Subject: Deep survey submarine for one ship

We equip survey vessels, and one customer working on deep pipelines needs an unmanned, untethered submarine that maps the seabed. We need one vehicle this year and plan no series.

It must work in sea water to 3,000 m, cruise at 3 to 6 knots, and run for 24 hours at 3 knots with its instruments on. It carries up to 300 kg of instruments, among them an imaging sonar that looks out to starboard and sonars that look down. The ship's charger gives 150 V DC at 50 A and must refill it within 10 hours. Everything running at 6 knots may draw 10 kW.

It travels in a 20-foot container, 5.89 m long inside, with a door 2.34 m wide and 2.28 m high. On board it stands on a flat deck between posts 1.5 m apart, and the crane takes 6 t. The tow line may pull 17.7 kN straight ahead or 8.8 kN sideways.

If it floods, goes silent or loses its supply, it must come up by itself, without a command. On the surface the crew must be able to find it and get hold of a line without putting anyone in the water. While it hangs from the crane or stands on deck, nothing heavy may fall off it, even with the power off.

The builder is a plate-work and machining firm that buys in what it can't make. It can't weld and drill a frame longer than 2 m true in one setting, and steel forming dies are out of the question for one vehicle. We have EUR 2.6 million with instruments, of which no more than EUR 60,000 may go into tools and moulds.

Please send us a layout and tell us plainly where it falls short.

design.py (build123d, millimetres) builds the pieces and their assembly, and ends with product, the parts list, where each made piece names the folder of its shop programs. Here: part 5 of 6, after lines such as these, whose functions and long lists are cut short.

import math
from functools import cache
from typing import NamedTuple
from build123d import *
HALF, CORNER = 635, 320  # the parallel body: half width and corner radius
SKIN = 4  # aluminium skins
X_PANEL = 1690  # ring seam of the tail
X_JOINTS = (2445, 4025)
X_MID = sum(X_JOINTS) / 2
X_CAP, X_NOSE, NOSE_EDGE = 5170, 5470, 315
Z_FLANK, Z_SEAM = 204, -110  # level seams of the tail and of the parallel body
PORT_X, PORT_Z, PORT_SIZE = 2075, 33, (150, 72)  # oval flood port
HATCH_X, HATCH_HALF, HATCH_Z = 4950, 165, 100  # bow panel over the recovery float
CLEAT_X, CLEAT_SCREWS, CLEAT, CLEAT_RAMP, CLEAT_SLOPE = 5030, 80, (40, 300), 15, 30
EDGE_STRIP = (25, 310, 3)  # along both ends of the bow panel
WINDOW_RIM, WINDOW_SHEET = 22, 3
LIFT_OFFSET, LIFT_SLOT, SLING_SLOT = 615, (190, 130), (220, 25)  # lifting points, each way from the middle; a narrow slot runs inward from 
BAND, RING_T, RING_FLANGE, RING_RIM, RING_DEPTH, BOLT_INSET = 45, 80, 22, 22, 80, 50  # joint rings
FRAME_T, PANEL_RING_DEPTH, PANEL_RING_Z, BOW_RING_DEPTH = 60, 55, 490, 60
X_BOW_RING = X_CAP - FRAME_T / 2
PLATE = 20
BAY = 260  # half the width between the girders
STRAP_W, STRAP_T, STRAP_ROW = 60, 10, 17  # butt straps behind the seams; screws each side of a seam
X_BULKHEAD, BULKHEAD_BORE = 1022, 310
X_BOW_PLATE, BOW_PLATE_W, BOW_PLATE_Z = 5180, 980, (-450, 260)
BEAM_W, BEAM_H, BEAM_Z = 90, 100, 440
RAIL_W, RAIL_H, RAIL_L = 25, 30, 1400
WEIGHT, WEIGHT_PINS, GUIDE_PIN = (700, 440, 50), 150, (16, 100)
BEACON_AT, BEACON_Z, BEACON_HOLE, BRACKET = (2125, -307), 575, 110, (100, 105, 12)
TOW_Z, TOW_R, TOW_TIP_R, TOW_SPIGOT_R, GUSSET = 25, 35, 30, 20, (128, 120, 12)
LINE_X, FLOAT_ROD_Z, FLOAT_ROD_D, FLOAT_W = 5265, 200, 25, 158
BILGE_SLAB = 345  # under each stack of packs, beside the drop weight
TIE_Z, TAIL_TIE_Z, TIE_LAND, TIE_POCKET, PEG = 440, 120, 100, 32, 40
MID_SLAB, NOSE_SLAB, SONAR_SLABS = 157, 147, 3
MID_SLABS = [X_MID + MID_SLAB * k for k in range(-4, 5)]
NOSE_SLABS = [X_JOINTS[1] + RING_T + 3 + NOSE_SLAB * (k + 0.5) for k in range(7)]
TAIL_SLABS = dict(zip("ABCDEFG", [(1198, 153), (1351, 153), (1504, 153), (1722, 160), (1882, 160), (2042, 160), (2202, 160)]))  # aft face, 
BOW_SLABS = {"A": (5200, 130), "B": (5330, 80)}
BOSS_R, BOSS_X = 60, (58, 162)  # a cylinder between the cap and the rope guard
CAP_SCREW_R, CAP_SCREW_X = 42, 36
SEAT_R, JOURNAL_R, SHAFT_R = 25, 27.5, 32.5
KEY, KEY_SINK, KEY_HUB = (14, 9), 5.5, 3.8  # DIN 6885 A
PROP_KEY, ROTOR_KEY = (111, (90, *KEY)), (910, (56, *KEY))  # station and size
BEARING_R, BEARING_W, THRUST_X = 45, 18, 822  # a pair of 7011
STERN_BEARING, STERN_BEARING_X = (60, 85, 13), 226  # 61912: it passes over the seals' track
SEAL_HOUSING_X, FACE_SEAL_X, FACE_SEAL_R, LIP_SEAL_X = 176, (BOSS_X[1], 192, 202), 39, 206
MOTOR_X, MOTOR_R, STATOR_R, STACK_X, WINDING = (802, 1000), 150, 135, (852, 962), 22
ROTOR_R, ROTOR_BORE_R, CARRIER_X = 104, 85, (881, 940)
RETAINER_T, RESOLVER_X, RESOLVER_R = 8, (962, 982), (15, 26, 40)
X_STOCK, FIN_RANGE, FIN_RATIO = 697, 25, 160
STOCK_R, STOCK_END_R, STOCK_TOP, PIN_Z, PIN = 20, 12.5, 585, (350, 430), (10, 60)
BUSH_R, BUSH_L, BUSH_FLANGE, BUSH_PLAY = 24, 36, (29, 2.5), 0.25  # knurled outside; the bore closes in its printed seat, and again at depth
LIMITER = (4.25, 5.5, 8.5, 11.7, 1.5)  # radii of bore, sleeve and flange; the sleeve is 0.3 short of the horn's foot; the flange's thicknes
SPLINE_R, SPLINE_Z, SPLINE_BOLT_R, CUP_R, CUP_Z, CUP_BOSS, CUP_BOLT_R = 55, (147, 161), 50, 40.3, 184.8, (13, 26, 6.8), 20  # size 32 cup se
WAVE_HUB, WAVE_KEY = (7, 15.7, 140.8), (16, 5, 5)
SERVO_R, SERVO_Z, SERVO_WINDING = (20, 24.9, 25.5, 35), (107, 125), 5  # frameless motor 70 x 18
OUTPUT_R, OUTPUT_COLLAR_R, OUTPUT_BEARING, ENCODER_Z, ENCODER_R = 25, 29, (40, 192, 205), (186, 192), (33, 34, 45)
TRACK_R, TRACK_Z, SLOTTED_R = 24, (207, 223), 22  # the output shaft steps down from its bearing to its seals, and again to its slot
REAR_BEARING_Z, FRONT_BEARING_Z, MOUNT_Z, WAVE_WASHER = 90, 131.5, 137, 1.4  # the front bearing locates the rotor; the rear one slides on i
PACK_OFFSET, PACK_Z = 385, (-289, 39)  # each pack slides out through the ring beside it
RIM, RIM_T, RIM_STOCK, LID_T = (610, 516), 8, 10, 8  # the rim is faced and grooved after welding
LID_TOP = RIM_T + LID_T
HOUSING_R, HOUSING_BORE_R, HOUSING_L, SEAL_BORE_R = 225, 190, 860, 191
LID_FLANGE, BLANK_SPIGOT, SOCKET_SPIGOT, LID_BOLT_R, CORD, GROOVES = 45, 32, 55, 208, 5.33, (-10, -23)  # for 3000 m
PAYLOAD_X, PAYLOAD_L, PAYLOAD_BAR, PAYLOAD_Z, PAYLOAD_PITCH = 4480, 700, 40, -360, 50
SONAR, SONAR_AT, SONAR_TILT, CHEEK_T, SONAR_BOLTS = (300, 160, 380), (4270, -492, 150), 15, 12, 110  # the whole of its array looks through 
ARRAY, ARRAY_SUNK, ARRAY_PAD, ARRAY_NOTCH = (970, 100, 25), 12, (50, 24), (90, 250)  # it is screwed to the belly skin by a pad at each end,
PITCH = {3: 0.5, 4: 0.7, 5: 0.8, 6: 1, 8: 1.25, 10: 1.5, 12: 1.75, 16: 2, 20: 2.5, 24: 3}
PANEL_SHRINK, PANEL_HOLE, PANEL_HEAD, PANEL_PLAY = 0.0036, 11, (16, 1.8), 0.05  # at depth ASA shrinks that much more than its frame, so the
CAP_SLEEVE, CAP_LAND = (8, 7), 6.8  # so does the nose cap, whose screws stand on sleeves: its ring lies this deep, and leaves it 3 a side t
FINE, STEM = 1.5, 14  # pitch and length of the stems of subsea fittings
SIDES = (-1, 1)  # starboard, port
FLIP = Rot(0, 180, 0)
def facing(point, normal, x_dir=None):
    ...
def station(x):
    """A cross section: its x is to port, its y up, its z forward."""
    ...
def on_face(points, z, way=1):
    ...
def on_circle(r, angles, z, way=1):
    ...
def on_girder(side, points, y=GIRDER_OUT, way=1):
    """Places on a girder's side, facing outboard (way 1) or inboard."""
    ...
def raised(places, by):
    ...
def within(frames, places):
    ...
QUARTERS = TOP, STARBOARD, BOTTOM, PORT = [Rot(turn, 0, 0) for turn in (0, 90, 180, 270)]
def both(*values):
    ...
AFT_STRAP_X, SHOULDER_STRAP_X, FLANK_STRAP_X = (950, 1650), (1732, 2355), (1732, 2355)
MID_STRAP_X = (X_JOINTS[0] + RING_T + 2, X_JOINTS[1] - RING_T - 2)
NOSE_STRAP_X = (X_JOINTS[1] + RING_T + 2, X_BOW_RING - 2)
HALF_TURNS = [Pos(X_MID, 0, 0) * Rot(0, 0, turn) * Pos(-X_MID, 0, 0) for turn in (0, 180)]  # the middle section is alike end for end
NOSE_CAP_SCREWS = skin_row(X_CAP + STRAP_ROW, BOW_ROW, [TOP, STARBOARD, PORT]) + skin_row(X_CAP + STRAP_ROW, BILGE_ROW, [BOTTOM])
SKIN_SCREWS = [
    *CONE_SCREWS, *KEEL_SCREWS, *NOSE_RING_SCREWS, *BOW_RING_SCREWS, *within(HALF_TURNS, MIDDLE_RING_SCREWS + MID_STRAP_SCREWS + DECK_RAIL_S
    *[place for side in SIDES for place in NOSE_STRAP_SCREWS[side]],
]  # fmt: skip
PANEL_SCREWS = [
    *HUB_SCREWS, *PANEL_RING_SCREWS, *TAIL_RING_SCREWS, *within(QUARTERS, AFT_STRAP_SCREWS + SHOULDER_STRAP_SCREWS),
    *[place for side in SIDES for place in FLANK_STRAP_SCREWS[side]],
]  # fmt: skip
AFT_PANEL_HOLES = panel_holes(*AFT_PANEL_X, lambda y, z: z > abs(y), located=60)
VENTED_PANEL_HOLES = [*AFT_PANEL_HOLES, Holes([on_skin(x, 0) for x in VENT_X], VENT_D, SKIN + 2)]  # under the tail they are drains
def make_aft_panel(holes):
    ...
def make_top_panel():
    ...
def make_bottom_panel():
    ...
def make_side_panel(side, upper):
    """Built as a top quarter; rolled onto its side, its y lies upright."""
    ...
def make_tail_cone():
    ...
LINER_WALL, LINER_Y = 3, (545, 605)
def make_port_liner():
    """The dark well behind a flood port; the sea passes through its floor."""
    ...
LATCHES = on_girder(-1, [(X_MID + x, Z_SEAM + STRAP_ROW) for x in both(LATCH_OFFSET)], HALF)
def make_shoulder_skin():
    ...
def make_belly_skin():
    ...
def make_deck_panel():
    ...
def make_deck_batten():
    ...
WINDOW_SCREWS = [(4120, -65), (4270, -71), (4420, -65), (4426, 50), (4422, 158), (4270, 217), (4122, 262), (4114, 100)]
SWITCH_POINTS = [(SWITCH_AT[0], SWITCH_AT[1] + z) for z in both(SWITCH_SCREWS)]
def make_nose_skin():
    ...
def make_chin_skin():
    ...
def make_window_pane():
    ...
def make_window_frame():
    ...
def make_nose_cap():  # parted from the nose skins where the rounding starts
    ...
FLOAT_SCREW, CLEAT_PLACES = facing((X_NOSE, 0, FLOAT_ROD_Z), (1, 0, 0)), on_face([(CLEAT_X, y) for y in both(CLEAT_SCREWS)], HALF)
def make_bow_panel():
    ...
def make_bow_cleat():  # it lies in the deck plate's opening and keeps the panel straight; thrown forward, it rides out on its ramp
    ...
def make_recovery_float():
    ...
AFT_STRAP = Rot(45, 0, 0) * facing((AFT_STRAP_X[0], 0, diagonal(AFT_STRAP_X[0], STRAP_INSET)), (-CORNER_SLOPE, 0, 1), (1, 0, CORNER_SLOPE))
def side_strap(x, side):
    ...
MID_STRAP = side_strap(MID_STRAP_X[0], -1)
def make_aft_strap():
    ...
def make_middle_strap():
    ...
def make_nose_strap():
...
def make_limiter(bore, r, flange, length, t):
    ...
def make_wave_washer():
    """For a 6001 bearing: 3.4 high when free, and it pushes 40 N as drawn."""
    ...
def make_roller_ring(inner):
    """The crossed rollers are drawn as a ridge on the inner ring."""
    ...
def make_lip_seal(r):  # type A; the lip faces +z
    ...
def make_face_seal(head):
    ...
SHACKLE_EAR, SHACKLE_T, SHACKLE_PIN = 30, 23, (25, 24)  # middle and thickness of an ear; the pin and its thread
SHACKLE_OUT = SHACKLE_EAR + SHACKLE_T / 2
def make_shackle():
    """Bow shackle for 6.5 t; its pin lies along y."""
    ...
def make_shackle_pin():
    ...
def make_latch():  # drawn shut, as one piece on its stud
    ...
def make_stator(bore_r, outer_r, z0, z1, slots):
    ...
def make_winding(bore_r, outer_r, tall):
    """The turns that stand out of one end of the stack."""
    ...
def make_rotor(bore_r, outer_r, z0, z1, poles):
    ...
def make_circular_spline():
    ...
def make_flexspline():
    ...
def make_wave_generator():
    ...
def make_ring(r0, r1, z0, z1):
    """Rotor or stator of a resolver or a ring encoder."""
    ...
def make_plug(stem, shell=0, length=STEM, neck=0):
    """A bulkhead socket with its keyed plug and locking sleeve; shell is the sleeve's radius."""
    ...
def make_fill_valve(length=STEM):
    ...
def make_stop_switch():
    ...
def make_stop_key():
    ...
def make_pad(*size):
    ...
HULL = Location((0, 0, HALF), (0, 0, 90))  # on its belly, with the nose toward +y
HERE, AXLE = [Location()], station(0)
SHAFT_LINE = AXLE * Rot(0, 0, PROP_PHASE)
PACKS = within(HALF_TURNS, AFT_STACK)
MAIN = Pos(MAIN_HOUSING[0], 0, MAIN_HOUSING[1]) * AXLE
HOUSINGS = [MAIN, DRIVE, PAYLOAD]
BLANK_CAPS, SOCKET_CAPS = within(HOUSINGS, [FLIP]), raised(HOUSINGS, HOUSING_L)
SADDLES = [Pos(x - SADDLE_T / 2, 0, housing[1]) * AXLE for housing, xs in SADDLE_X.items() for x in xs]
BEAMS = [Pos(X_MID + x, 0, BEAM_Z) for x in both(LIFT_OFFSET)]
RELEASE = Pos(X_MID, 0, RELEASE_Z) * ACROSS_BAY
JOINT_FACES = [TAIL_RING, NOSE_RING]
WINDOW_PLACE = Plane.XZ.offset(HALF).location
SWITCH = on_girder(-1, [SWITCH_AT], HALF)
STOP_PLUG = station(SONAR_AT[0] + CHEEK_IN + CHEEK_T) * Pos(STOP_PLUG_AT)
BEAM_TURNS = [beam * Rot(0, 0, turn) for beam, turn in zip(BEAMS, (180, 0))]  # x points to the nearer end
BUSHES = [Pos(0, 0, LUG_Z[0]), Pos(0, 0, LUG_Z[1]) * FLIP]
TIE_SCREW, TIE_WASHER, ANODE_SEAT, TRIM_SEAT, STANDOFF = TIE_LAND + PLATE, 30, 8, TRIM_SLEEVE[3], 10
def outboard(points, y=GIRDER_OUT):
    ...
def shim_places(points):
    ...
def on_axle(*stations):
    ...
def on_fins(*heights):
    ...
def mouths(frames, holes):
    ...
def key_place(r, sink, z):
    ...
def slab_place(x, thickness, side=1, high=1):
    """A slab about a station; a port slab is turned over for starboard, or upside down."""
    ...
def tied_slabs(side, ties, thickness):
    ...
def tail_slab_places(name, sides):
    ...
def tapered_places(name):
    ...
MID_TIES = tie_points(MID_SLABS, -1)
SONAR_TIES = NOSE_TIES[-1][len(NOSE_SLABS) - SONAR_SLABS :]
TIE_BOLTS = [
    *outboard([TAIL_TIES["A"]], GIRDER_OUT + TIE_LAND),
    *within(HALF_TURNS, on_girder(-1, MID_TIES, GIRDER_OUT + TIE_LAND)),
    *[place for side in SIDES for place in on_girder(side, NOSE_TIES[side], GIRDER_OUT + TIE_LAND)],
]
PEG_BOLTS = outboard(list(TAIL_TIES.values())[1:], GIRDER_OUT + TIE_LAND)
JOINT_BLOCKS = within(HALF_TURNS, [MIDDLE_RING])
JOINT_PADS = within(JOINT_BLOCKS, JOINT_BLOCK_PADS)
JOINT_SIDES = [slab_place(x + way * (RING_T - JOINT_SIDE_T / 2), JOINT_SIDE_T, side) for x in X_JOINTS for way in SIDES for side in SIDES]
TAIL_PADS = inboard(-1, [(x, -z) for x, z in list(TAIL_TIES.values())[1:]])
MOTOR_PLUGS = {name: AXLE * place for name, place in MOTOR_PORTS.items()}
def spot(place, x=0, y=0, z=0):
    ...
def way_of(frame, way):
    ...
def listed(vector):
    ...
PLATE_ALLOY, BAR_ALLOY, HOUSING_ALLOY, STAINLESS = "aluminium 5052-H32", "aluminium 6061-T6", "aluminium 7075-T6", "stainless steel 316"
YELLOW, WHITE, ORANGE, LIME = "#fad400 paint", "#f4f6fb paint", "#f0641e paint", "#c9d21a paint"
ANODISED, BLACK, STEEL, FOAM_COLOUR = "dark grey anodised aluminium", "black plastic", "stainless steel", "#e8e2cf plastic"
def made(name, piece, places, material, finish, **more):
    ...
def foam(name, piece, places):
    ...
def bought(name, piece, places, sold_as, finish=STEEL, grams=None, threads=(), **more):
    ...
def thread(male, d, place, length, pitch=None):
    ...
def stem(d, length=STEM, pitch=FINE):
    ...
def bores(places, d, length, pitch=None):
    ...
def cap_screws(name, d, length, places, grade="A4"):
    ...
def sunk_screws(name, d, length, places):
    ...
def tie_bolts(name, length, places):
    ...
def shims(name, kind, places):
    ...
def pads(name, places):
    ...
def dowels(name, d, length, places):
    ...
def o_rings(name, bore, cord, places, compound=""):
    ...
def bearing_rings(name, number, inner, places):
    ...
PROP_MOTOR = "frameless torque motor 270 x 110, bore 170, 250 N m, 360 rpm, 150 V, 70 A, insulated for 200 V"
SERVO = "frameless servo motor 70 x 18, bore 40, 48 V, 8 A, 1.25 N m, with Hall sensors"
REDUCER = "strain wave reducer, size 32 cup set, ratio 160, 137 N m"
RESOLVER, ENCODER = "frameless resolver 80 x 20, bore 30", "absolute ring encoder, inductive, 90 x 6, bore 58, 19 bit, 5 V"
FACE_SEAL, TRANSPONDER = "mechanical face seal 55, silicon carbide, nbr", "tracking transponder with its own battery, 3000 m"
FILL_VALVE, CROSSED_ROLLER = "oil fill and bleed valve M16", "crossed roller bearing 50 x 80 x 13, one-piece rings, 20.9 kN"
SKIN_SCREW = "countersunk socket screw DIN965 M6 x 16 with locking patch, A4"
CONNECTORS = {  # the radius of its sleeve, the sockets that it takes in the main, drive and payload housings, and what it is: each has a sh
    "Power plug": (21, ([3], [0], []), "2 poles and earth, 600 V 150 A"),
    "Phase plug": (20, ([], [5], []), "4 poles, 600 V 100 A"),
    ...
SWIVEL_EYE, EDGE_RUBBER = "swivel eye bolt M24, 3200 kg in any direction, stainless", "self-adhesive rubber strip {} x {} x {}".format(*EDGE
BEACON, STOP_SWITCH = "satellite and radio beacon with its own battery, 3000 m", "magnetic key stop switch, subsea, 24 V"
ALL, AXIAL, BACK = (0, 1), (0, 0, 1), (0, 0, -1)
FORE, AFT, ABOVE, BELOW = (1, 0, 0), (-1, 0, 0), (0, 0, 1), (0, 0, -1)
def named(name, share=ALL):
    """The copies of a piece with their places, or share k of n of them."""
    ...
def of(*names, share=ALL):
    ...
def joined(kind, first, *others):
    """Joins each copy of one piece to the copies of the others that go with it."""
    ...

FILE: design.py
def put(names, travel=0, way=AXIAL, share=ALL, frame=None, keep=None, singly=False):
    """Steps that bring copies in along an axis of their own, or of a frame; those that come the same way share a step."""
    steps = {}
    for name in names.split(" + "):
        for copy, place in named(name, share):
            if keep is None or keep(*(HULL.inverse() * place).position):
                along = listed(way_of(HULL * frame if frame else place, way).normalized())
                steps.setdefault(copy if singly else tuple(along), {"put": [], **({"from": along, "travel": travel} if travel else {})})["put"].append(copy)
    return list(steps.values())


def bring(names, travel, way, share=ALL, **more):
    return put(names, travel, way, share, TOP, **more)


GROUPS = []


def module(title, travel, way, frame, *steps):
    """Built aside, then brought in as one."""
    GROUPS.append({"group": title, "steps": sum(steps, [])})
    return [{"put": [f"@{title}"], "from": listed(way_of(HULL * frame, way).normalized()), "travel": travel}]


def fin_drive(k):
    s, fin = (k, 4), FINS[k]
    below = lambda names, travel: put(names, travel, BACK, s, fin)
    rotor = module(f"fin rotor {k + 1}", 60, BACK, fin, put("Rotor shaft", share=s), put("Servo rotor", 60, share=s), below("Rear bearing + Rear bearing inner ring", 12))
    servo = module(
        f"fin servo {k + 1}", 100, BACK, fin, put("Servo housing", share=s), below("Front bearing + Front bearing inner ring", 40),
        module(f"servo stator {k + 1}", 35, BACK, fin, put("Servo stator", share=s), put("Servo winding", 10, share=s)),
        rotor, put("Wave key", 10, share=s), put("Wave generator", 25, share=s),
    )  # fmt: skip
    cap = module(
        f"drive cap {k + 1}", 30, BACK, fin, put("Drive cap", share=s), put("Drive cap seal", 30, share=s), put("Wave washer", 12, share=s),
        put("Driver board", 15, share=s), put("Driver screw", 12, share=s),
    )  # fmt: skip
    output = module(f"fin output {k + 1}", 170, BACK, fin, put("Output shaft", share=s), put("Encoder rotor", 60, share=s))
    return module(
        f"fin drive {k + 1}", 150, AXIAL, fin, put("Drive case", share=s), below("Output bearing + Output bearing inner ring", 130), below("Encoder stator", 120), output,
        put("Output seal", 40, AXIAL, s, fin, singly=True),  # after the shaft: while it is pressed in, a tube through their bore backs the bearing's inner ring
        below("Flexspline", 120), below("Clamp ring", 110),
        put("Flexspline screw", 25, share=s), below("Circular spline", 90), servo, put("Spline screw", 40, share=s),
        put("Fin drive socket", 12, share=s), cap, put("Drive cap screw", 25, share=s),  # the socket's lead is plugged onto the board as the cap comes up
    )  # fmt: skip


def fin_unit(k):
    s, fin = (k, 4), FINS[k]
    bushes = [{"put": [copy], "path": [listed(way_of(place, (0, 0, BUSH_L + 2))), listed(way_of(HULL * fin, (-100, 0, 0)))]} for copy, place in named("Fin bush", s)]
    return module(f"fin {k + 1}", 80, AXIAL, fin, put("Fin horn", share=s), put("Horn sleeve", 14, share=s), bushes, put("Fin blade", 100, AFT, s), put("Fin stock", 380, BACK, s), put("Fin pin", 70, share=s))


def stern_drive():
    aft, fore = lambda names, travel: bring(names, travel, AFT), lambda names, travel: bring(names, travel, FORE)
    seals = module("shaft seals", 200, AFT, TOP, put("Seal housing"), fore("Seal housing seal", 15), fore("Shaft lip seal", 25), aft("Face seal seat", 30))
    rotor = module("rotor", 150, FORE, TOP, put("Rotor carrier"), aft("Motor rotor", 120))
    stator = module("stator", 200, FORE, TOP, put("Motor case"), module("wound stack", 175, FORE, TOP, put("Motor stator"), put("Motor winding", 30)))
    bell = module("forward bell", 50, FORE, TOP, put("Forward bell"), aft("Forward bell seal", 40), aft("Resolver stator", 25), put("Motor plug + Small motor plug + Motor bleed valve", 20))
    hub = module("hub", 760, AFT, TOP, put("Tail hub"), *[fin_drive(k) for k in range(4)], put("Fin drive plug", 12))
    return module(
        "stern drive", 80, AFT, TOP, put("Stern tube"), fore("Stern tube seal", 15), fore("Aft bell", 25), aft("Propeller shaft", 800),
        bring("Thrust bearing + Thrust bearing inner ring", 170, FORE, (0, 2)), bring("Thrust bearing + Thrust bearing inner ring", 170, FORE, (1, 2)),
        fore("Bearing retainer", 130), put("Retainer screw", 95), fore("Shaft spacer", 130), put("Rotor key", 15), rotor, put("Shaft nut", 50, share=(1, 2)), fore("Resolver rotor", 30),
        aft("Stern bearing + Stern bearing inner ring", 210), seals, put("Seal housing screw", 60), aft("Face seal head", 160),
        fore("Aft bell seal", 200), stator, put("Aft bell screw", 45), bell, put("Forward bell screw", 40), hub, put("Hub screw", 45, singly=True),
    )  # fmt: skip


def battery_pack(k):
    s = (k, 4)
    above = lambda names, travel, **more: put(names, travel, share=s, **more)
    fitted = [step for name in ("Battery plug", "Pack compensator", "Fill plug", "Burst disc") for step in above(name, 20)]
    lid = module(f"pack lid {k + 1}", 40, AXIAL, PACKS[k], above("Battery lid", 0), fitted)  # its plug's leads are connected while it hangs over the tub
    return module(
        f"battery pack {k + 1}", 780, AFT, PACKS[k], above("Battery tub", 0), bring("Battery end", 270, ABOVE, s), above("Battery rim", 10), above("Pack leak probe", 20),
        above("Cell module", 280), above("Monitor board", 40), above("Monitor screw", 12), above("Pack switch", 40), above("Pack switch screw", 30),
        above("Battery seal", 10), lid, above("Battery lid screw", 20),
    )  # fmt: skip


RACK_PIECES = ("Computer", "Network switch", "Converter", "Standby supply", "Radio", "Motor controller", "Fin converter", "Shunt regulator", "Precharge relay", "Contactor",
               "Fin breakers", "Insulation monitor", "Cutter relay", "Unit screw", "Standoff", "Safety board", "Safety board screw")  # fmt: skip


def housing(k, travel, way):
    s, frame = (k, 3), HOUSINGS[k]
    own = lambda x, y, z: abs(x - spot(frame, z=HOUSING_L / 2).X) < HOUSING_L / 2
    seals = lambda end: [step for n in (1, 0) for step in put("Housing seal", 60, BACK, (4 * k + 2 * end + n, 12))]
    units = [step for name in RACK_PIECES for step in put(name, 20, keep=own)]
    plugs = put(" + ".join([*CONNECTORS, "Blanking plug"]), 20, keep=lambda x, y, z: abs(x - spot(SOCKET_CAPS[k], z=LID_FLANGE).X) < 1)
    blank = module(f"blank cap {k + 1}", 40, BACK, frame, put("Blank cap", share=s), seals(0))
    rack = module(
        f"rack {k + 1}", 820, AXIAL, frame, put("Socket cap", share=s), seals(1), plugs, put("Relief valve + Leak probe", 20, share=s),
        put("Rack", 20, BACK, s, frame), put("Rack screw", 20, share=s), units,
    )  # fmt: skip
    return module(
        f"housing {k + 1}", travel, way, TOP, put("Pressure tube", share=s), blank, rack, put("Housing screw", 75, share=s), put("Cap anode", 20, share=s), put("Cap anode screw", 35, share=s)
    )  # fmt: skip


def fittings(x0, x1):
    """Anodes, junction boxes and screws between two stations."""
    return [step for name in ("Anode", "Anode screw", "Junction box", "Compensator", "Box screw", "Earth screw") for step in put(name, 70, keep=lambda x, y, z: x0 < x < x1, singly=True)]


def locating_pins(*points):
    return put("Locating pin", 25, keep=lambda x, y, z: any(abs(x - station) < 1 for station, _ in points), singly=True)


def joint_side_foam(k, way):
    """Into the k-th joint ring from the tail, from its open face."""
    return bring("Joint side foam", 100, way, (k, 4))


def saddled(k, travel, way, pins):
    """The housing comes up against those pins."""
    s = (k, 3)
    saddles = bring("Saddle", 700, ABOVE, s) + bring("Saddle shim", 200, ABOVE, s) + put("Saddle screw", 50, share=s)
    return saddles + locating_pins(*pins) + housing(k, travel, way) + bring("Housing band", 260, ABOVE, s) + put("Band screw", 40, share=s)


def payload_housing():
    """Strapped to its saddles on the bench, lifted between the girders and pushed forward into the bow ring."""
    s = (2, 3)
    module("saddled housing", 0, BELOW, TOP, housing(2, 10, ABOVE), bring("Saddle", 260, BELOW, s), bring("Housing band", 260, ABOVE, s), put("Band screw", 40, share=s))
    path = [listed(way_of(HULL, move)) for move in ((-45, 0, 0), (0, 0, -2 * HALF))]
    return [{"put": ["@saddled housing"], "path": path}, *bring("Saddle shim", 200, BELOW, s), *put("Saddle screw", 50, share=s), *put("Bow stop", 40), *locating_pins(*NOSE_LOCATORS)]


def middle_section():
    weight = module("drop weight", 160, BELOW, TOP, put("Drop weight"), bring("Weight lug", 20, ABOVE), put("Armature", 20), put("Armature screw", 35))
    return [
        *put("Middle girder", share=(0, 2)), *bring("Battery rail", 30, (0, 1, 0), (0, 2)), *bring("Release beam", 30, (0, 1, 0)),
        *module("port girder", 100, (0, 1, 0), TOP, put("Middle girder", share=(1, 2)), bring("Battery rail", 30, (0, -1, 0), (1, 2))),
        *put("Deck rail", 30), *put("Middle ring", 80, BACK), *fittings(*X_JOINTS),
        *bring("Guide pin", 120, BELOW), *put("Release magnet", 60, BACK), *put("Magnet screw", 40), *put("Depth switch", 20), *weight, *put("Keeper", 40, AFT), *put("Keeper screw", 55),
        *[step for k in range(4) for step in battery_pack(k)], *put("Pack bolt", 60, singly=True), *saddled(0, 520, ABOVE, MID_LOCATORS),
        *bring("Crossbeam", 260, AFT, (0, 2)), *bring("Crossbeam", 260, FORE, (1, 2)), *bring("Crossbeam shim", 260, AFT, (0, 2)), *bring("Crossbeam shim", 260, FORE, (1, 2)), *put("Crossbeam screw", 55),
        *put("Lifting post", 140), *put("Post nut", 40, BACK, singly=True), *put("Socket bracket", 120), *put("Socket bracket screw", 35), *put("Deck socket + Keeper knob", 30), *put("Socket backshell", 20, BACK),
        *put("Trim stud", 30), *put("Joint dowel", 45), *joint_side_foam(1, AFT), *joint_side_foam(2, FORE),
    ]  # fmt: skip


def tail_section():
    return module(
        "tail section", 120, AFT, TOP, put("Tail ring"), bring("Starboard tail girder", 80, AFT), bring("Port tail girder", 80, AFT), bring("Panel ring", 720, AFT),
        bring("Tail bulkhead", 30, AFT), put("Beacon bracket", 30), fittings(0, X_JOINTS[0]), saddled(1, 1150, FORE, TAIL_LOCATORS[1:]), locating_pins(TAIL_LOCATORS[0]),
        stern_drive(), put("Motor bolt", 45), joint_side_foam(0, FORE),
    )  # fmt: skip


def nose_section():
    def trim(bow):
        keep = lambda x, y, z: (x > X_BOW_RING) == bow
        return (put("Trim weight", 60, keep=keep) if bow else bring("Trim weight", 250, BELOW, keep=keep)) + put("Trim sleeve", 45, keep=keep) + put("Trim bolt", 65, keep=keep)

    navigation = bring("Navigation plate", 830, AFT) + put("Navigation plate bolt", 60) + put("Inertial unit", 520, BACK) + put("Sub-bottom profiler", 550, BACK)
    return module(
        "nose section", 120, FORE, TOP, put("Nose ring"), bring("Starboard nose girder", 80, FORE), bring("Port nose girder", 80, FORE), bring("Bow ring", 60, FORE),
        bring("Bow plate", 40, FORE), put("Tow rod", 55), put("Tow gusset", 30, (1, 1, 0), singly=True), put("Deck plate", 30),
        bring("Aft sonar cheek + Forward sonar cheek", 300, (0, -1, 0)), put("Stop switch plug", 20), put("Positioning dome + Acoustic modem + Aerial plug", 30), put("Deck plug + Backshell", 20, BACK),
        put("Notched stud", 25), put("Bolt cutter", 75), put("Float rod", 25), put("Ejector spring", 260), put("Obstacle sonar", 40), put("Obstacle sonar screw", 40), trim(True), payload_housing(),
        bring("Forefoot foam", 920, BELOW, singly=True), put("Multibeam sounder", 100, BACK), bring("Multibeam shim", 100, BELOW), put("Multibeam screw", 50), bring("Payload rail", 300, BELOW), bring("Rail shim", 300, BELOW), put("Payload rail bolt", 65),
        fittings(X_JOINTS[1], X_NOSE), navigation, put("Canister screw", 300), put("Depth sensor", 300), put("Water sensor", 300), trim(False),
        put("Imaging sonar", 250, (0, -1, 0)), bring("Sonar shim", 150, (0, -1, 0)), put("Sonar screw", 40), joint_side_foam(3, AFT),
    )  # fmt: skip


def buoyancy():
    beside = [f"Tail side foam {name}" for name in TAIL_SLABS] + ["Middle foam", "Array foam", "Nose foam", "Upper sonar foam", "Lower sonar foam"]
    return [
        *put("Packing pad", 20), *[step for name in list(TAIL_SLABS)[1:] for step in bring(f"Tail centre foam {name}", 850, ABOVE)],
        *bring("Tail keel foam", 400, BELOW, singly=True), *bring("Bilge foam", 90, BELOW), *bring("Panel ring foam", 70, FORE),
        *[step for name in beside for step in put(name, 380, FORE, singly=True)],
        *bring("Bow foam A", 300, FORE), *bring("Bow foam B", 200, FORE), *put("Tie bolt + Long tie bolt", 380), *put("Port liner", 90),
    ]  # fmt: skip


FITTED_FIRST = set()  # skin screws that hold a strap to its panel before the panel goes on


def strapped(title, way, panel, straps, span, keep, share=ALL, units=()):
    """A panel with the butt straps that its neighbours will be screwed to, and the units that it carries."""
    screws = put("Skin screw + Panel screw", 20, keep=lambda x, y, z: span[0] < x < span[1] and keep(y, z))
    FITTED_FIRST.update(copy for step in screws for copy in step["put"])
    under = [{"put": [copy], "from": listed(-way_of(HULL, way).normalized()), "travel": 20} for copy in straps]
    return module(title, 560, way, TOP, put(panel, share=share), under, *units, screws)


def skins():
    over, under = lambda y, z: z > abs(y), lambda y, z: -z > abs(y)
    shoulder_span, low = (SHOULDER_STRAP_X[0], FLANK_STRAP_X[1]), lambda y, z: z < Z_SEAM
    steps = [
        *module("tail cone", 520, AFT, TOP, put("Tail cone"), bring("Stern foam", 350, FORE)), *bring("Rope guard", 150, AFT), *put("Rope guard screw", 25),
        *[step for k in range(4) for step in fin_unit(k)], *put("Fin screw", 45),
        *strapped("upper aft panel", ABOVE, "Vented aft panel", ["Aft strap-1", "Aft strap-4"], AFT_STRAP_X, over, (0, 2)),
        *strapped("lower aft panel", BELOW, "Vented aft panel", ["Aft strap-2", "Aft strap-3"], AFT_STRAP_X, under, (1, 2)), *put("Aft panel", 560),
        *strapped("top panel", ABOVE, "Top panel", ["Shoulder strap-1", "Shoulder strap-4"], shoulder_span, over),
        *strapped("bottom panel", BELOW, "Bottom panel", ["Shoulder strap-2", "Shoulder strap-3"], shoulder_span, under),
    ]  # fmt: skip
    for side, word in zip(SIDES, ("starboard", "port")):
        own = lambda y, z: Z_FLANK - STRAP_W < z < Z_FLANK and side * y > 0
        steps += strapped(f"{word} flank", (0, side, 0), f"Lower {word} panel", of(f"{word.title()} flank strap"), FLANK_STRAP_X, own) + put(f"Upper {word} panel", 200)
    steps += [
        *strapped("belly", BELOW, "Belly skin", of("Middle strap"), MID_STRAP_X, low, units=[put("Side-scan array", 30, BACK), put("Array nut", ARRAY_PAD[0], FORE, singly=True)]), *strapped("chin", BELOW, "Chin skin", of("Nose strap"), NOSE_STRAP_X, low),
        *put("Shackle", 60), *put("Shackle pin", 120, singly=True), *put("Shoulder skin", 400, (0, -1, 1)),
        *put("Trim plate", 100, singly=True), *put("Trim nut", 90), *put("Deck panel", 130), *put("Deck batten", 20),
        *module("nose skin", 760, ABOVE, TOP, put("Nose skin"), put("Window pane", 20), put("Window frame", 20), put("Stop switch", 20), put("Window screw", 25), put("Window nut", 15)), *bring("Nose cap", 320, FORE), *put("Nose cap screw", 25),
    ]  # fmt: skip
    rest = [{**step, "put": [copy for copy in step["put"] if copy not in FITTED_FIRST]} for step in put("Skin screw + Panel screw", 20)]
    return steps + [step for step in rest if step["put"]]


def outfit():
    guard = module("guard", 200, ABOVE, TOP, put("Guard rail", share=(0, 2)), bring("Guard bar", 20, (0, 1, 0)), bring("Guard rail", 20, (0, 1, 0), (1, 2)), bring("Guard post", 20, BELOW), bring("Guard foot", 20, BELOW))
    module("recovery float", 0, FORE, TOP, put("Bow panel"), bring("Recovery float", 60, AFT), put("Bow cleat", 20, BACK), put("Cleat screw", 20), put("Aft edge strip + Forward edge strip", 10))
    return [
        {"put": ["@recovery float"], "path": [listed(way_of(HULL, move)) for move in ((0, 0, STRAP_T + 2), (560, 0, 0))]}, *put("Float screw", 30),  # pushed aft against its spring
        *put("Tow bolt + Tow eye", 45), *put("Latch", 20), *put("Stop key", 20), *put("Mast", 70), *put("Whip aerial", 25), *put("Strobe", 20), *put("Radio beacon", 20), *put("Vent", 20),
        *put("Transponder + Transponder head", 20), *put("Beacon collar", 60), *put("Aft beacon + Aft beacon cap", 70), *guard, *put("Deck screw", 25, singly=True),
        *put("Propeller key", 15), *put("Propeller", 130, BACK), *put("Shaft nut", 30, BACK, (0, 2)), *put("Propeller cap", 30, BACK), *put("Cap screw", 50),
    ]  # fmt: skip


def joint_bolts():
    """At the nose, those overhead come in through the deck plate, and those beside the sonar from above it."""
    steps = []
    for copy, place in named("Joint bolt"):
        x, y, z = (HULL.inverse() * place).position
        moves = [(math.copysign(200 if x > X_MID and z > 0 and abs(y) < BAY else 100, x - X_MID), 0, 0)]
        if x > X_MID and y < 0 and abs(z) < BAY:
            moves = [(55, 0, 0), (0, 0, HALF - CORNER + 55 - z), (60, 0, 0)]
        steps.append({"put": [copy], "path": [listed(way_of(HULL, move)) for move in moves]})
    return steps


def order():
    block = lambda k, way: module(f"joint block {k + 1}", 100, way, TOP, put("Joint centre foam", share=(k, 2)), put("Joint pad", 10, share=(k, 2)))
    steps = middle_section() + block(0, AFT) + block(1, FORE) + tail_section() + nose_section() + joint_bolts() + buoyancy() + skins() + outfit()
    return GROUPS + steps

def joins():
    tail, nose = ("Starboard tail girder", "Port tail girder"), ("Starboard nose girder", "Port nose girder")
    welded = [(a, b) for a in of("Middle girder") for b in of("Middle ring", "Release beam")]
    return [
        *[[a, b, "weld"] for a, b in welded], *joined("weld", "Middle girder", "Deck rail", "Battery rail"),
        *[join for girder in tail for join in joined("weld", girder, "Tail ring", "Panel ring", "Tail bulkhead")], *joined("weld", tail[0], "Beacon bracket"),
        *[join for girder in nose for join in joined("weld", girder, "Nose ring", "Bow ring", "Bow plate", "Deck plate")], *joined("weld", nose[0], "Aft sonar cheek", "Forward sonar cheek"),
        *joined("weld", "Bow plate", "Tow rod", "Tow gusset"), *joined("weld", "Tow rod", "Tow gusset"),
        *joined("weld", "Battery tub", "Battery end", "Battery rim"), *joined("glue", "Battery tub", "Cell module", "Pack leak probe"),
        *joined("weld", "Guard rail", "Guard post"), *[[a, b, "weld"] for a in of("Guard rail") for b in of("Guard bar")],
        *[[f"Guard {'post' if k % 3 == 1 else 'rail'}-{k // 3 + 1}", foot, "weld"] for k, foot in enumerate(of("Guard foot"))],
        *joined("press", "Middle ring", "Joint dowel"), *joined("press", "Release beam", "Guide pin"), *joined("magnet", "Release magnet", "Armature"), *joined("weld", "Drop weight", "Weight lug"),
        *joined("magnet", "Stop switch", "Stop key"), *joined("clamp", "Pressure tube", "Housing band"),
        *joined("glue", tail[1], "Tail keel foam"), *[[f"{girder}-1", slab, "glue"] for girder, slab in zip(tail, of("Panel ring foam"))],
        *joined("glue", tail[0], "Packing pad"), *joined("glue", "Joint centre foam", "Joint pad"),
        *joined("glue", nose[1], "Forefoot foam"), *[["Middle girder-2", slab, "glue"] for slab in of("Bilge foam")], *joined("glue", "Tail cone", "Stern foam"),
        *[[girder, slab, "glue"] for girder, slab in zip(of(*tail, "Middle girder", "Middle girder", *nose), of("Joint side foam"))],
        *joined("glue", "Bow foam A", "Bow foam B"), *joined("glue", "Tail side foam F", "Port liner"), *joined("glue", "Bow panel", "Recovery float", "Aft edge strip", "Forward edge strip"), *joined("glue", "Mast", "Whip aerial"),
        *joined("press", "Propeller shaft", "Stern bearing inner ring", "Thrust bearing inner ring", "Face seal head"), *joined("glue", "Propeller shaft", "Resolver rotor"),
        *[join for seat in ("Seal housing", "Stern tube", "Aft bell", "Forward bell", "Drive cap") for join in joined("press", seat, f"{seat} seal")],
        *[[f"{'Socket' if k // 2 % 2 else 'Blank'} cap-{k // 4 + 1}", ring, "press"] for k, ring in enumerate(of("Housing seal"))],
        *joined("press", "Seal housing", "Shaft lip seal", "Face seal seat"), *joined("glue", "Rotor carrier", "Motor rotor"),
        *joined("glue", "Motor case", "Motor stator"), *joined("glue", "Forward bell", "Resolver stator"),
        *joined("press", "Fin horn", "Fin bush"), *joined("press", "Fin stock", "Fin pin"), *joined("press", "Drive case", "Output seal", "Output bearing"), *joined("glue", "Drive case", "Encoder stator"),
        *joined("press", "Output shaft", "Output bearing inner ring"), *joined("glue", "Output shaft", "Encoder rotor"),
        *joined("glue", "Servo housing", "Servo stator"), *joined("press", "Servo housing", "Front bearing"),
        *joined("glue", "Rotor shaft", "Servo rotor", "Wave generator"), *joined("press", "Rotor shaft", "Front bearing inner ring", "Rear bearing inner ring"),
    ]  # fmt: skip


FIN_NAMES, SHACKLE_NAMES = [f"fin {k + 1}" for k in range(len(FINS))], ["aft shackle", "forward shackle"]
ON_PROPELLER = ("Propeller shaft", "Propeller", "Propeller cap", "Cap screw", "Shaft nut", "Propeller key", "Face seal head", "Stern bearing inner ring", "Thrust bearing inner ring",
                "Shaft spacer", "Rotor carrier", "Motor rotor", "Rotor key", "Resolver rotor")  # fmt: skip
ON_FIN = ("Fin blade", "Fin stock", "Fin pin", "Output shaft", "Output bearing inner ring", "Encoder rotor", "Flexspline", "Clamp ring", "Flexspline screw")
ON_FIN_ROTOR = ("Rotor shaft", "Servo rotor", "Wave key", "Wave generator", "Front bearing inner ring", "Rear bearing inner ring")


def hinge(name, frame, z, **more):
    return {"name": name, "type": "hinge", "on": "hull", "moves": name, "at": listed(spot(HULL * frame, z=z)), "axis": listed(way_of(HULL * frame, AXIAL)), **more}


def steer(turns, seconds, *angles):
    return {"move": {"propeller": 360 * turns, **{name: FIN_RANGE * angle for name, angle in zip(FIN_NAMES, angles)}}, "seconds": seconds, "steady": True}


if __name__ == "__main__":
    fin_lower, winding_z = Pos(0, 0, SERVO_Z[0]) * FLIP, Pos(0, 0, SERVO_Z[1])
    pack_lids, tow = raised(PACKS, LID_TOP - LID_T), station(X_BOW_PLATE + PLATE) * Pos(0, TOW_Z)
    posts, eyes = raised(BEAMS, BEAM_H), raised(BEAMS, BEAM_H + EYE_Z + (EYE_D - SHACKLE_PIN[0]) / 2)
    safety = within([MAIN * RACK], on_face(SAFETY_POINTS, 0))
    rail_places = [Pos(PAYLOAD_X, side * PAYLOAD_RAIL_Y, PAYLOAD_Z) for side in SIDES]
    swivel = facing((X_NOSE, 0, TOW_Z), FORE, (0, 0, 1))
    assembly = Compound(children=[
        *made("Middle girder", make_middle_girder(), within(HALF_TURNS, [girder_frame(-1)]), PLATE_ALLOY, YELLOW),  # Middle girder
        *made("Middle ring", make_middle_ring(), within(HALF_TURNS, [MIDDLE_RING]), PLATE_ALLOY, YELLOW),  # Middle ring
        *made("Deck rail", make_deck_rail(), within(HALF_TURNS, [DECK]), PLATE_ALLOY, YELLOW),  # Deck rail
        *made("Battery rail", make_battery_rail(), within(HALF_TURNS, [Pos(X_MID, -RAIL_Y, z - RAIL_H) for z in PACK_Z]), BAR_ALLOY, YELLOW),  # Battery rail
        *made("Release beam", make_release_beam(), [RELEASE], BAR_ALLOY, YELLOW),  # Release beam
        *made("Crossbeam", make_crossbeam(), within(BEAM_TURNS, [ACROSS_BAY]), BAR_ALLOY, ANODISED),  # Crossbeam
        *shims("Crossbeam shim", "crossbeam", shim_places([(X_MID + x, BEAM_Z + BEAM_H / 2) for x in both(LIFT_OFFSET)])),  # Crossbeam shim
        *sunk_screws("Crossbeam screw", 12, 50, outboard(BEAM_POINTS)),  # Crossbeam screw
        *made("Lifting post", make_lifting_post(), posts, STAINLESS, STEEL),  # Lifting post
        *bought("Post nut", make_nut(POST_THREAD, *POST_NUT), raised(BEAMS, -POST_NUT[1]), "hexagon lock nut M30 x 2, A4", grams=225, threads=bores([Pos(0, 0, POST_NUT[1])], POST_THREAD, POST_NUT[1], 2)),  # Post nut
        *bought("Shackle", make_shackle(), eyes, "bow of a shackle for 6.5 t, stainless", grams=1240, threads=bores([facing((0, -SHACKLE_OUT, 0), (0, -1, 0))], SHACKLE_PIN[1], SHACKLE_T)),  # Shackle
        *bought("Shackle pin", make_shackle_pin(), within(eyes, [facing((0, SHACKLE_OUT, 0), (0, 1, 0))]), "screw pin 25 of a shackle for 6.5 t, stainless", grams=360, threads=[thread(True, SHACKLE_PIN[1], Pos(0, 0, SHACKLE_T + 2 - 2 * SHACKLE_OUT), SHACKLE_T + 2)]),  # Shackle pin
        *made("Tail ring", make_tail_ring(), [TAIL_RING], PLATE_ALLOY, YELLOW),  # Tail ring
        *made("Panel ring", make_panel_ring(), [PANEL_RING], PLATE_ALLOY, YELLOW),  # Panel ring
        *made("Starboard tail girder", make_tail_girder(-1), [girder_frame(-1)], PLATE_ALLOY, YELLOW),  # Starboard tail girder
        *made("Port tail girder", make_tail_girder(1), [girder_frame(1)], PLATE_ALLOY, YELLOW),  # Port tail girder
        *made("Tail bulkhead", make_tail_bulkhead(), [station(X_BULKHEAD)], PLATE_ALLOY, YELLOW),  # Tail bulkhead
        *made("Beacon bracket", make_beacon_bracket(), [Pos(0, 0, BEACON_Z)], PLATE_ALLOY, YELLOW),  # Beacon bracket
        *made("Nose ring", make_nose_ring(), [NOSE_RING], PLATE_ALLOY, YELLOW),  # Nose ring
        *made("Bow ring", make_bow_ring(), [BOW_RING], PLATE_ALLOY, YELLOW),  # Bow ring
        *made("Starboard nose girder", make_nose_girder(-1), [girder_frame(-1)], PLATE_ALLOY, YELLOW),  # Starboard nose girder
        *made("Port nose girder", make_nose_girder(1), [girder_frame(1)], PLATE_ALLOY, YELLOW),  # Port nose girder
        *made("Bow plate", make_bow_plate(), [station(X_BOW_PLATE)], PLATE_ALLOY, YELLOW),  # Bow plate
        *made("Deck plate", make_deck_plate(), [DECK], PLATE_ALLOY, YELLOW),  # Deck plate
        *made("Aft sonar cheek", make_sonar_cheek(-1), [station(SONAR_AT[0] - CHEEK_IN - CHEEK_T)], PLATE_ALLOY, YELLOW),  # Aft sonar cheek
        *made("Forward sonar cheek", make_sonar_cheek(1), [station(SONAR_AT[0] + CHEEK_IN)], PLATE_ALLOY, YELLOW),  # Forward sonar cheek
        *dowels("Joint dowel", *DOWEL, within(HALF_TURNS, within([MIDDLE_RING], on_face(JOINT_DOWELS, DOWEL[1] / 2, -1)))),  # Joint dowel
        *cap_screws("Joint bolt", 12, 40, within(JOINT_FACES, on_face(JOINT_BOLTS, RING_FLANGE))),  # Joint bolt
        # skins
        *made("Tail cone", make_tail_cone(), [AXLE], PLATE_ALLOY, YELLOW),  # Tail cone
        *made("Aft panel", make_aft_panel(AFT_PANEL_HOLES), [STARBOARD, PORT], "ASA", YELLOW),  # Aft panel
        *made("Vented aft panel", make_aft_panel(VENTED_PANEL_HOLES), [TOP, BOTTOM], "ASA", YELLOW),  # Vented aft panel
        *made("Top panel", make_top_panel(), [TOP], "ASA", YELLOW),  # Top panel
        *made("Bottom panel", make_bottom_panel(), [BOTTOM], "ASA", YELLOW),  # Bottom panel
        *made("Upper starboard panel", make_side_panel(-1, True), [STARBOARD], "ASA", YELLOW),  # Upper starboard panel
        *made("Lower starboard panel", make_side_panel(-1, False), [STARBOARD], "ASA", YELLOW),  # Lower starboard panel
        *made("Upper port panel", make_side_panel(1, True), [PORT], "ASA", YELLOW),  # Upper port panel
        *made("Lower port panel", make_side_panel(1, False), [PORT], "ASA", YELLOW),  # Lower port panel
        *made("Port liner", make_port_liner(), outboard([(PORT_X, PORT_Z)], LINER_Y[0]), "PA12", BLACK),  # Port liner
        *made("Shoulder skin", make_shoulder_skin(), HALF_TURNS, PLATE_ALLOY, YELLOW),  # Shoulder skin
        *made("Belly skin", make_belly_skin(), HERE, PLATE_ALLOY, YELLOW),  # Belly skin
        *made("Deck panel", make_deck_panel(), HALF_TURNS, PLATE_ALLOY, WHITE),  # Deck panel
        *made("Deck batten", make_deck_batten(), HERE, PLATE_ALLOY, "#cfc9bd paint"),  # Deck batten
        *made("Nose skin", make_nose_skin(), HERE, PLATE_ALLOY, YELLOW),  # Nose skin
        *made("Chin skin", make_chin_skin(), HERE, PLATE_ALLOY, YELLOW),  # Chin skin
        *made("Nose cap", make_nose_cap(), HERE, "ASA", YELLOW),  # Nose cap
        *made("Bow panel", make_bow_panel(), HERE, PLATE_ALLOY, ORANGE),  # Bow panel
        *made("Bow cleat", make_bow_cleat(), [Pos(CLEAT_X, 0, HALF - SKIN - STRAP_T) * ACROSS_BAY], BAR_ALLOY, ORANGE),  # Bow cleat
        *bought("Cleat screw", make_sunk_screw(6, 16), CLEAT_PLACES, SKIN_SCREW, STEEL, 3.9, [thread(True, 6, Pos(0, 0, -3), 13)]),  # Cleat screw
        *bought("Aft edge strip", make_pad(*EDGE_STRIP), [Pos(HATCH_X + EDGE_STRIP[0] / 2, 0, HALF)], EDGE_RUBBER, "black rubber", 28, material="rubber EPDM"),  # Aft edge strip
        *bought("Forward edge strip", make_pad(*EDGE_STRIP), [facing((X_NOSE, 0, HATCH_Z + EDGE_STRIP[0] / 2), FORE, (0, 0, 1))], EDGE_RUBBER, "#dfe6ee plastic", 28, material="rubber EPDM"),  # Forward edge strip
        *made("Aft strap", make_aft_strap(), within(QUARTERS, [AFT_STRAP]), BAR_ALLOY, YELLOW),  # Aft strap
        *made("Shoulder strap", make_shoulder_strap(), within(QUARTERS, [SHOULDER_STRAP]), PLATE_ALLOY, YELLOW),  # Shoulder strap
        *made("Starboard flank strap", make_flank_strap(-1), [FLANK_STRAP], PLATE_ALLOY, YELLOW),  # Starboard flank strap
        *made("Port flank strap", make_flank_strap(1), [PORT * Pos(0, -Z_FLANK, 0)], PLATE_ALLOY, YELLOW),  # Port flank strap
        *made("Middle strap", make_middle_strap(), within(HALF_TURNS, [MID_STRAP]), BAR_ALLOY, YELLOW),  # Middle strap
        *made("Nose strap", make_nose_strap(), [side_strap(NOSE_STRAP_X[0], side) for side in SIDES], BAR_ALLOY, YELLOW),  # Nose strap
        *bought("Skin screw", make_sunk_screw(6, 16), SKIN_SCREWS, SKIN_SCREW, YELLOW, 3.9, [thread(True, 6, Pos(0, 0, -3), 13)]),  # Skin screw
        *bought("Panel screw", make_panel_screw(PANEL_SCREW), raised(PANEL_SCREWS, PANEL_PLAY), "wafer-head socket screw M6 x 16, head 16, with locking patch and captive PTFE washer, A4", YELLOW, 5, stem(6, PANEL_SCREW, PITCH[6])),  # Panel screw
        *bought("Nose cap screw", make_panel_screw(NOSE_CAP_SCREW, CAP_SLEEVE), raised(NOSE_CAP_SCREWS, PANEL_PLAY), "wafer-head socket screw M6 x 20, head 16, with locking patch, captive PTFE washer and sleeve 8 x 7, A4", YELLOW, 7, [thread(True, 6, Pos(0, 0, -CAP_SLEEVE[1]), NOSE_CAP_SCREW - CAP_SLEEVE[1])]),  # Nose cap screw
        *bought("Latch", make_latch(), within(HALF_TURNS, LATCHES), "flush panel latch with M8 stud", BLACK, 30, stem(8, pitch=PITCH[8])),  # Latch
        *made("Window pane", make_window_pane(), [WINDOW_PLACE], "acrylic", "#2b3033 plastic"),  # Window pane
        *made("Window frame", make_window_frame(), raised([WINDOW_PLACE], WINDOW_SHEET), PLATE_ALLOY, "#2a2c26 paint"),  # Window frame
        *bought("Window screw", make_button_screw(5, 20), on_girder(-1, WINDOW_SCREWS + SWITCH_POINTS, HALF + 2 * WINDOW_SHEET), "ISO7380 M5x20 A4"),  # Window screw
        *bought("Window nut", make_lock_nut(), on_girder(-1, WINDOW_SCREWS + SWITCH_POINTS, HALF - SKIN, -1), "ISO10511 M5x0.8 A4"),  # Window nut
        *bought("Stop switch", make_stop_switch(), SWITCH, STOP_SWITCH, WHITE, 480, material="stainless steel 430"),  # Stop switch
        *bought("Stop key", make_stop_key(), raised(SWITCH, 6), "magnet key for a stop switch", "#30343c plastic", 70, material="magnet"),  # Stop key
        *bought("Stop switch plug", make_plug(16, length=CHEEK_T + STEM), [STOP_PLUG], "subsea bulkhead connector M16 with keyed plug, 2 poles, 24 V", "black rubber", 100, stem(16, CHEEK_T + STEM)),  # Stop switch plug
        # buoyancy
        *foam("Middle foam", make_slab(middle_slab()), within(HALF_TURNS, tied_slabs(-1, [MID_TIES[0], MID_TIES[-1]], MID_SLAB))),  # Middle foam
        *foam("Array foam", make_slab(array_slab()), within(HALF_TURNS, [slab_place(x, MID_SLAB, -1) for x in MID_SLABS[1:-1]])),  # Array foam
        *foam("Nose foam", make_slab(nose_slab()), tied_slabs(1, NOSE_TIES[1], NOSE_SLAB) + tied_slabs(-1, NOSE_TIES[-1][: -len(SONAR_TIES)], NOSE_SLAB)),  # Nose foam
        *foam("Upper sonar foam", make_slab(sonar_slab(True)), [slab_place(x, NOSE_SLAB, -1) for x in NOSE_SLABS[:SONAR_SLABS]]),  # Upper sonar foam
        *foam("Lower sonar foam", make_slab(sonar_slab(False)), [slab_place(x, NOSE_SLAB, -1) for x in NOSE_SLABS[:SONAR_SLABS]]),  # Lower sonar foam
        *foam("Stern foam", make_stern_foam(), [AXLE]),  # Stern foam
        *foam("Panel ring foam", make_slab(panel_ring_slab()), [slab_place(X_PANEL, FRAME_T, side) for side in SIDES]),  # Panel ring foam
        *foam("Tail keel foam", make_slab(tail_keel_slab()), tail_slab_places("E", [1]) + tail_slab_places("F", [1])),  # Tail keel foam
        *foam("Forefoot foam", make_slab(forefoot_slab()), [slab_place(x, NOSE_SLAB) for x in NOSE_SLABS[-2:]]),  # Forefoot foam
        *foam("Bilge foam", make_slab(bilge_slab()), [slab_place(X_MID + x, BILGE_SLAB) for x in both((WEIGHT[0] + BILGE_SLAB) / 2 + 12)]),  # Bilge foam
        *foam("Joint side foam", make_slab(joint_side_slab()), JOINT_SIDES),  # Joint side foam
        *foam("Joint centre foam", make_joint_centre_foam(), JOINT_BLOCKS),  # Joint centre foam
        *pads("Joint pad", JOINT_PADS),  # Joint pad
        *foam("Bow foam A", make_slab(bow_slab("A")), [station(BOW_SLABS["A"][0])]),  # Bow foam A
        *foam("Bow foam B", make_slab(bow_slab("B")), [station(BOW_SLABS["B"][0])]),  # Bow foam B
        *foam("Tail side foam A", make_tapered_foam("A"), tapered_places("A")),  # Tail side foam A
        *foam("Tail side foam B", make_tapered_foam("B"), tapered_places("B")),  # Tail side foam B
        *foam("Tail side foam C", make_tapered_foam("C"), tapered_places("C")),  # Tail side foam C
        *foam("Tail side foam D", make_tapered_foam("D"), tapered_places("D")),  # Tail side foam D
        *foam("Tail side foam E", make_tapered_foam("E"), tapered_places("E")),  # Tail side foam E
        *foam("Tail side foam F", make_slab(tail_side_slab("F")), tail_slab_places("F", SIDES)),  # Tail side foam F
        *foam("Tail side foam G", make_slab(tail_side_slab("G")), tail_slab_places("G", SIDES)),  # Tail side foam G
        *pads("Packing pad", TAIL_PADS),  # Packing pad
        *foam("Tail centre foam B", make_slab(tail_centre_slab("B")), tail_slab_places("B", [1])),  # Tail centre foam B
        *foam("Tail centre foam C", make_slab(tail_centre_slab("C")), tail_slab_places("C", [1])),  # Tail centre foam C
        *foam("Tail centre foam D", make_slab(tail_centre_slab("D")), tail_slab_places("D", [1])),  # Tail centre foam D
        *foam("Tail centre foam E", make_slab(tail_centre_slab("E")), tail_slab_places("E", [1])),  # Tail centre foam E
        *foam("Tail centre foam F", make_slab(tail_centre_slab("F")), tail_slab_places("F", [1])),  # Tail centre foam F
        *foam("Tail centre foam G", make_slab(tail_centre_slab("G")), tail_slab_places("G", [1])),  # Tail centre foam G
        *foam("Recovery float", make_recovery_float(), [Plane.XZ.offset(-FLOAT_W / 2).location]),  # Recovery float
        *tie_bolts("Long tie bolt", TIE_SCREW + PEG, PEG_BOLTS),  # Long tie bolt
        *tie_bolts("Tie bolt", TIE_SCREW, TIE_BOLTS + within([station(BOW_SLABS["A"][0])], on_face(BOW_TIES, TIE_LAND))),  # Tie bolt
        # propeller drive
        *made("Propeller", make_propeller(), [SHAFT_LINE], "aluminium A356", "aluminium"),  # Propeller
        *made("Propeller cap", make_propeller_cap(), [SHAFT_LINE], "zinc", "zinc"),  # Propeller cap
        *cap_screws("Cap screw", 6, 25, within([SHAFT_LINE], on_circle(CAP_SCREW_R, CAP_ANGLES, CAP_SCREW_X + 8, -1))),  # Cap screw
        *bought("Shaft nut", make_slotted_nut(SHAFT_THREAD, *SHAFT_NUT), on_axle(BOSS_X[0] - SHAFT_NUT[1], CARRIER_X[1]), "self-locking shaft nut KM9, M45 x 1.5, A4", grams=120, threads=bores([Pos(0, 0, SHAFT_NUT[1])], SHAFT_THREAD, SHAFT_NUT[1], FINE)),  # Shaft nut
        *made("Propeller shaft", make_propeller_shaft(), [SHAFT_LINE], STAINLESS, STEEL),  # Propeller shaft
        *bought("Propeller key", make_key(PROP_KEY[1]), [SHAFT_LINE * key_place(SEAT_R, KEY_SINK, PROP_KEY[0])], "parallel key DIN6885 A 14 x 9 x 90, stainless A4", grams=86),  # Propeller key
        *bought("Rotor key", make_key(ROTOR_KEY[1]), [SHAFT_LINE * key_place(SEAT_R, KEY_SINK, ROTOR_KEY[0])], "parallel key DIN6885 A 14 x 9 x 56, stainless A4", grams=52),  # Rotor key
        *made("Rope guard", make_rope_guard(), [AXLE], BAR_ALLOY, LIME),  # Rope guard
        *sunk_screws("Rope guard screw", 5, 20, within([AXLE], GUARD_SCREWS)),  # Rope guard screw
        # the head's rubber bellows and the seat's rubber cup are drawn as one with them
        *bought("Face seal head", make_face_seal(True), [SHAFT_LINE], FACE_SEAL, grams=240),  # Face seal head
        *bought("Face seal seat", make_face_seal(False), [AXLE], FACE_SEAL, "dark grey plastic", 70),  # Face seal seat
        # its lip faces aft: oil passes it and fills the room behind the face seal, and water can't come back
        *bought("Shaft lip seal", make_lip_seal(JOURNAL_R), [AXLE * Pos(0, 0, LIP_SEAL_X + LIP_SEAL[1]) * FLIP], "rotary shaft seal 55 x 72 x 8, type A, nbr", "black rubber", 30, material="rubber NBR"),  # Shaft lip seal
        *made("Seal housing", make_seal_housing(), [AXLE], BAR_ALLOY, ANODISED),  # Seal housing
        *o_rings("Seal housing seal", 85, CORD_S, on_axle(SEAL_HOUSING_SEAL_X)),  # Seal housing seal

        *cap_screws("Seal housing screw", 6, 30, mouths([AXLE], SEAL_HOUSING_HOLES[1])),  # Seal housing screw
        *bearing_rings("Stern bearing", "61912", False, on_axle(STERN_BEARING_X)),  # Stern bearing
        *bearing_rings("Stern bearing inner ring", "61912", True, on_axle(STERN_BEARING_X)),  # Stern bearing inner ring
        *made("Stern tube", make_stern_tube(), [AXLE], BAR_ALLOY, ANODISED),  # Stern tube
        *o_rings("Stern tube seal", 121, CORD_S, on_axle(TUBE_SEAL_X)),  # Stern tube seal
        *made("Aft bell", make_aft_bell(), [AXLE], BAR_ALLOY, ANODISED),  # Aft bell
        *o_rings("Aft bell seal", 257.5, CORD_M, on_axle(BELL_SEAL_X[0])),  # Aft bell seal
        *cap_screws("Aft bell screw", 6, 40, mouths([AXLE], AFT_BELL_HOLES[1])),  # Aft bell screw
        *bearing_rings("Thrust bearing", "7011", False, on_axle(THRUST_X, THRUST_X + BEARING_W)),  # Thrust bearing
        *bearing_rings("Thrust bearing inner ring", "7011", True, on_axle(THRUST_X, THRUST_X + BEARING_W)),  # Thrust bearing inner ring
        *made("Bearing retainer", make_bearing_retainer(), [AXLE], BAR_ALLOY, "aluminium"),  # Bearing retainer
        *cap_screws("Retainer screw", 6, 90, mouths([AXLE], RETAINER_HOLES[0])),  # Retainer screw
        *made("Shaft spacer", make_shaft_spacer(), [SHAFT_LINE], STAINLESS, STEEL),  # Shaft spacer
        *made("Rotor carrier", make_rotor_carrier(), [SHAFT_LINE], BAR_ALLOY, "aluminium"),  # Rotor carrier
        *bought("Motor rotor", make_rotor(ROTOR_BORE_R, ROTOR_R, *STACK_X, 22), [SHAFT_LINE], PROP_MOTOR, "zinc steel", 9500),  # Motor rotor
        *bought("Motor stator", make_stator(ROTOR_R + 1, STATOR_R, *STACK_X, 24), [AXLE], PROP_MOTOR, "blackened steel", 19000),  # Motor stator
        *bought("Motor winding", make_winding(ROTOR_R + 1, STATOR_R, WINDING), [AXLE * Pos(0, 0, STACK_X[0]) * FLIP, AXLE * Pos(0, 0, STACK_X[1])], PROP_MOTOR, "copper", 1600),  # Motor winding
        *made("Motor case", make_motor_case(), [AXLE], BAR_ALLOY, ANODISED),  # Motor case
        *bought("Resolver rotor", make_ring(*RESOLVER_R[:2], *RESOLVER_X), [SHAFT_LINE], RESOLVER, "zinc steel", 170),  # Resolver rotor
        *bought("Resolver stator", make_ring(RESOLVER_R[1] + 0.5, RESOLVER_R[2], *RESOLVER_X), [AXLE], RESOLVER, "copper", 330),  # Resolver stator
        *made("Forward bell", make_forward_bell(), [AXLE], BAR_ALLOY, ANODISED),  # Forward bell
        *o_rings("Forward bell seal", 263.5, CORD_M, on_axle(BELL_SEAL_X[1])),  # Forward bell seal
        *cap_screws("Forward bell screw", 6, 35, mouths([AXLE], FORWARD_BELL_HOLES[0])),  # Forward bell screw
        *bought("Motor plug", make_plug(24), [MOTOR_PLUGS["power"]], "subsea power connector M24, 4 poles, 600 V 100 A", "black rubber", 210, stem(24)),  # Motor plug
        *bought("Small motor plug", make_plug(16), [MOTOR_PLUGS["resolver"], MOTOR_PLUGS["oil"]], "subsea connector M16 for an oil-filled hose, 8 poles", "black rubber", 90, stem(16)),  # Small motor plug
        *bought("Motor bleed valve", make_fill_valve(), [MOTOR_PLUGS["bleed"]], FILL_VALVE, grams=55, threads=stem(16)),  # Motor bleed valve
        *cap_screws("Motor bolt", 12, 40, mouths([station(X_BULKHEAD)], BULKHEAD_HOLES[0])),  # Motor bolt
        *made("Tail hub", make_tail_hub(), [AXLE], BAR_ALLOY, ANODISED),  # Tail hub
        *cap_screws("Hub screw", 10, 40, mouths([AXLE], AFT_BELL_HOLES[0])),  # Hub screw
        # fins
        *made("Fin blade", make_fin_blade(), FINS, "ASA", YELLOW),  # Fin blade
        *made("Fin horn", make_fin_horn(), FINS, "PA12", YELLOW),  # Fin horn
        *made("Fin bush", make_fin_bush(), within(FINS, BUSHES), "acetal (POM)", BLACK),  # Fin bush
        *made("Fin stock", make_fin_stock(), FINS, STAINLESS, STEEL),  # Fin stock
        *dowels("Fin pin", *PIN, within(FINS, raised(PIN_PLACES, -40 - PIN[1] / 2))),  # Fin pin
        *bought("Horn sleeve", make_limiter(*LIMITER), within(FINS, HORN_SCREWS), "flanged compression limiter for M8, 11 x 12, A4", grams=6),  # Horn sleeve
        *cap_screws("Fin screw", 8, 40, within(FINS, raised(HORN_SCREWS, LIMITER[4]))),  # Fin screw
        *made("Drive case", make_drive_case(), FINS, BAR_ALLOY, ANODISED),  # Drive case
        *bought("Output seal", make_lip_seal(TRACK_R), within(FINS, [Pos(0, 0, OUTPUT_SEALS_Z[1]) * FLIP, Pos(0, 0, OUTPUT_SEALS_Z[1])]), "rotary shaft seal 48 x 72 x 8, type A, nbr", "black rubber", 37, material="rubber NBR"),  # Output seal
        *bought("Output bearing", make_roller_ring(False), on_fins(OUTPUT_BEARING[1]), CROSSED_ROLLER, grams=157, material="bearing steel 100Cr6"),  # Output bearing
        *bought("Output bearing inner ring", make_roller_ring(True), on_fins(OUTPUT_BEARING[1]), CROSSED_ROLLER, grams=113, material="bearing steel 100Cr6"),  # Output bearing inner ring
        *made("Output shaft", make_output_shaft(), FINS, STAINLESS, STEEL),  # Output shaft
        *bought("Encoder rotor", make_ring(OUTPUT_COLLAR_R, ENCODER_R[0], ENCODER_Z[0], ENCODER_Z[1] - 1), FINS, ENCODER, "brass", 12),  # Encoder rotor
        *bought("Encoder stator", make_ring(*ENCODER_R[1:], *ENCODER_Z), FINS, ENCODER, "#1d6b3a plastic", 30),  # Encoder stator
        *bought("Flexspline", make_flexspline(), FINS, REDUCER, grams=178),  # Flexspline
        *made("Clamp ring", make_clamp_ring(), FINS, STAINLESS, STEEL),  # Clamp ring
        *cap_screws("Flexspline screw", 5, 20, within(FINS, on_circle(CUP_BOLT_R, CUP_ANGLES, CLAMP_Z[0], -1)), "12.9"),  # Flexspline screw
        *bought("Circular spline", make_circular_spline(), FINS, REDUCER, "blackened steel", 445),  # Circular spline
        *bought("Wave generator", make_wave_generator(), FINS, REDUCER, grams=267),  # Wave generator
        *bought("Wave key", make_key(WAVE_KEY), within(FINS, [key_place(WAVE_HUB[0], WAVE_KEY_SINK, WAVE_KEY_Z)]), "parallel key DIN6885 A 5 x 5 x 16, steel C45", grams=3),  # Wave key
        *made("Servo housing", make_servo_housing(), FINS, BAR_ALLOY, "aluminium"),  # Servo housing
        *cap_screws("Spline screw", 5, 35, within(FINS, on_circle(SPLINE_BOLT_R, SPLINE_ANGLES, MOUNT_Z, -1)), "12.9"),  # Spline screw
        *made("Rotor shaft", make_rotor_shaft(), FINS, "steel C45", "steel"),  # Rotor shaft
        *bought("Servo rotor", make_rotor(*SERVO_R[:2], *SERVO_Z, 20), FINS, SERVO, "zinc steel", 112),  # Servo rotor
        *bought("Servo stator", make_stator(*SERVO_R[2:], *SERVO_Z, 18), FINS, SERVO, "blackened steel", 195),  # Servo stator
        *bought("Servo winding", make_winding(*SERVO_R[2:], SERVO_WINDING), within(FINS, [fin_lower, winding_z]), SERVO, "copper", 38),  # Servo winding
        *bearing_rings("Front bearing", "6903", False, on_fins(FRONT_BEARING_Z)),  # Front bearing
        *bearing_rings("Front bearing inner ring", "6903", True, on_fins(FRONT_BEARING_Z)),  # Front bearing inner ring
        *bearing_rings("Rear bearing", "6001", False, on_fins(REAR_BEARING_Z)),  # Rear bearing
        *bearing_rings("Rear bearing inner ring", "6001", True, on_fins(REAR_BEARING_Z)),  # Rear bearing inner ring
        *bought("Wave washer", make_wave_washer(), on_fins(REAR_BEARING_Z - WAVE_WASHER), "wave spring washer for bearing 6001, 27.6 x 23 x 0.3, 40 N", "steel", 0.4, material="spring steel", flexible=True),  # Wave washer
        *made("Drive cap", make_drive_cap(), FINS, BAR_ALLOY, ANODISED),  # Drive cap
        *o_rings("Drive cap seal", 105, CORD_S, on_fins(CAP_SEAL_Z)),  # Drive cap seal
        *cap_screws("Drive cap screw", 5, 20, mouths(FINS, DRIVE_CAP_HOLES[0])),  # Drive cap screw
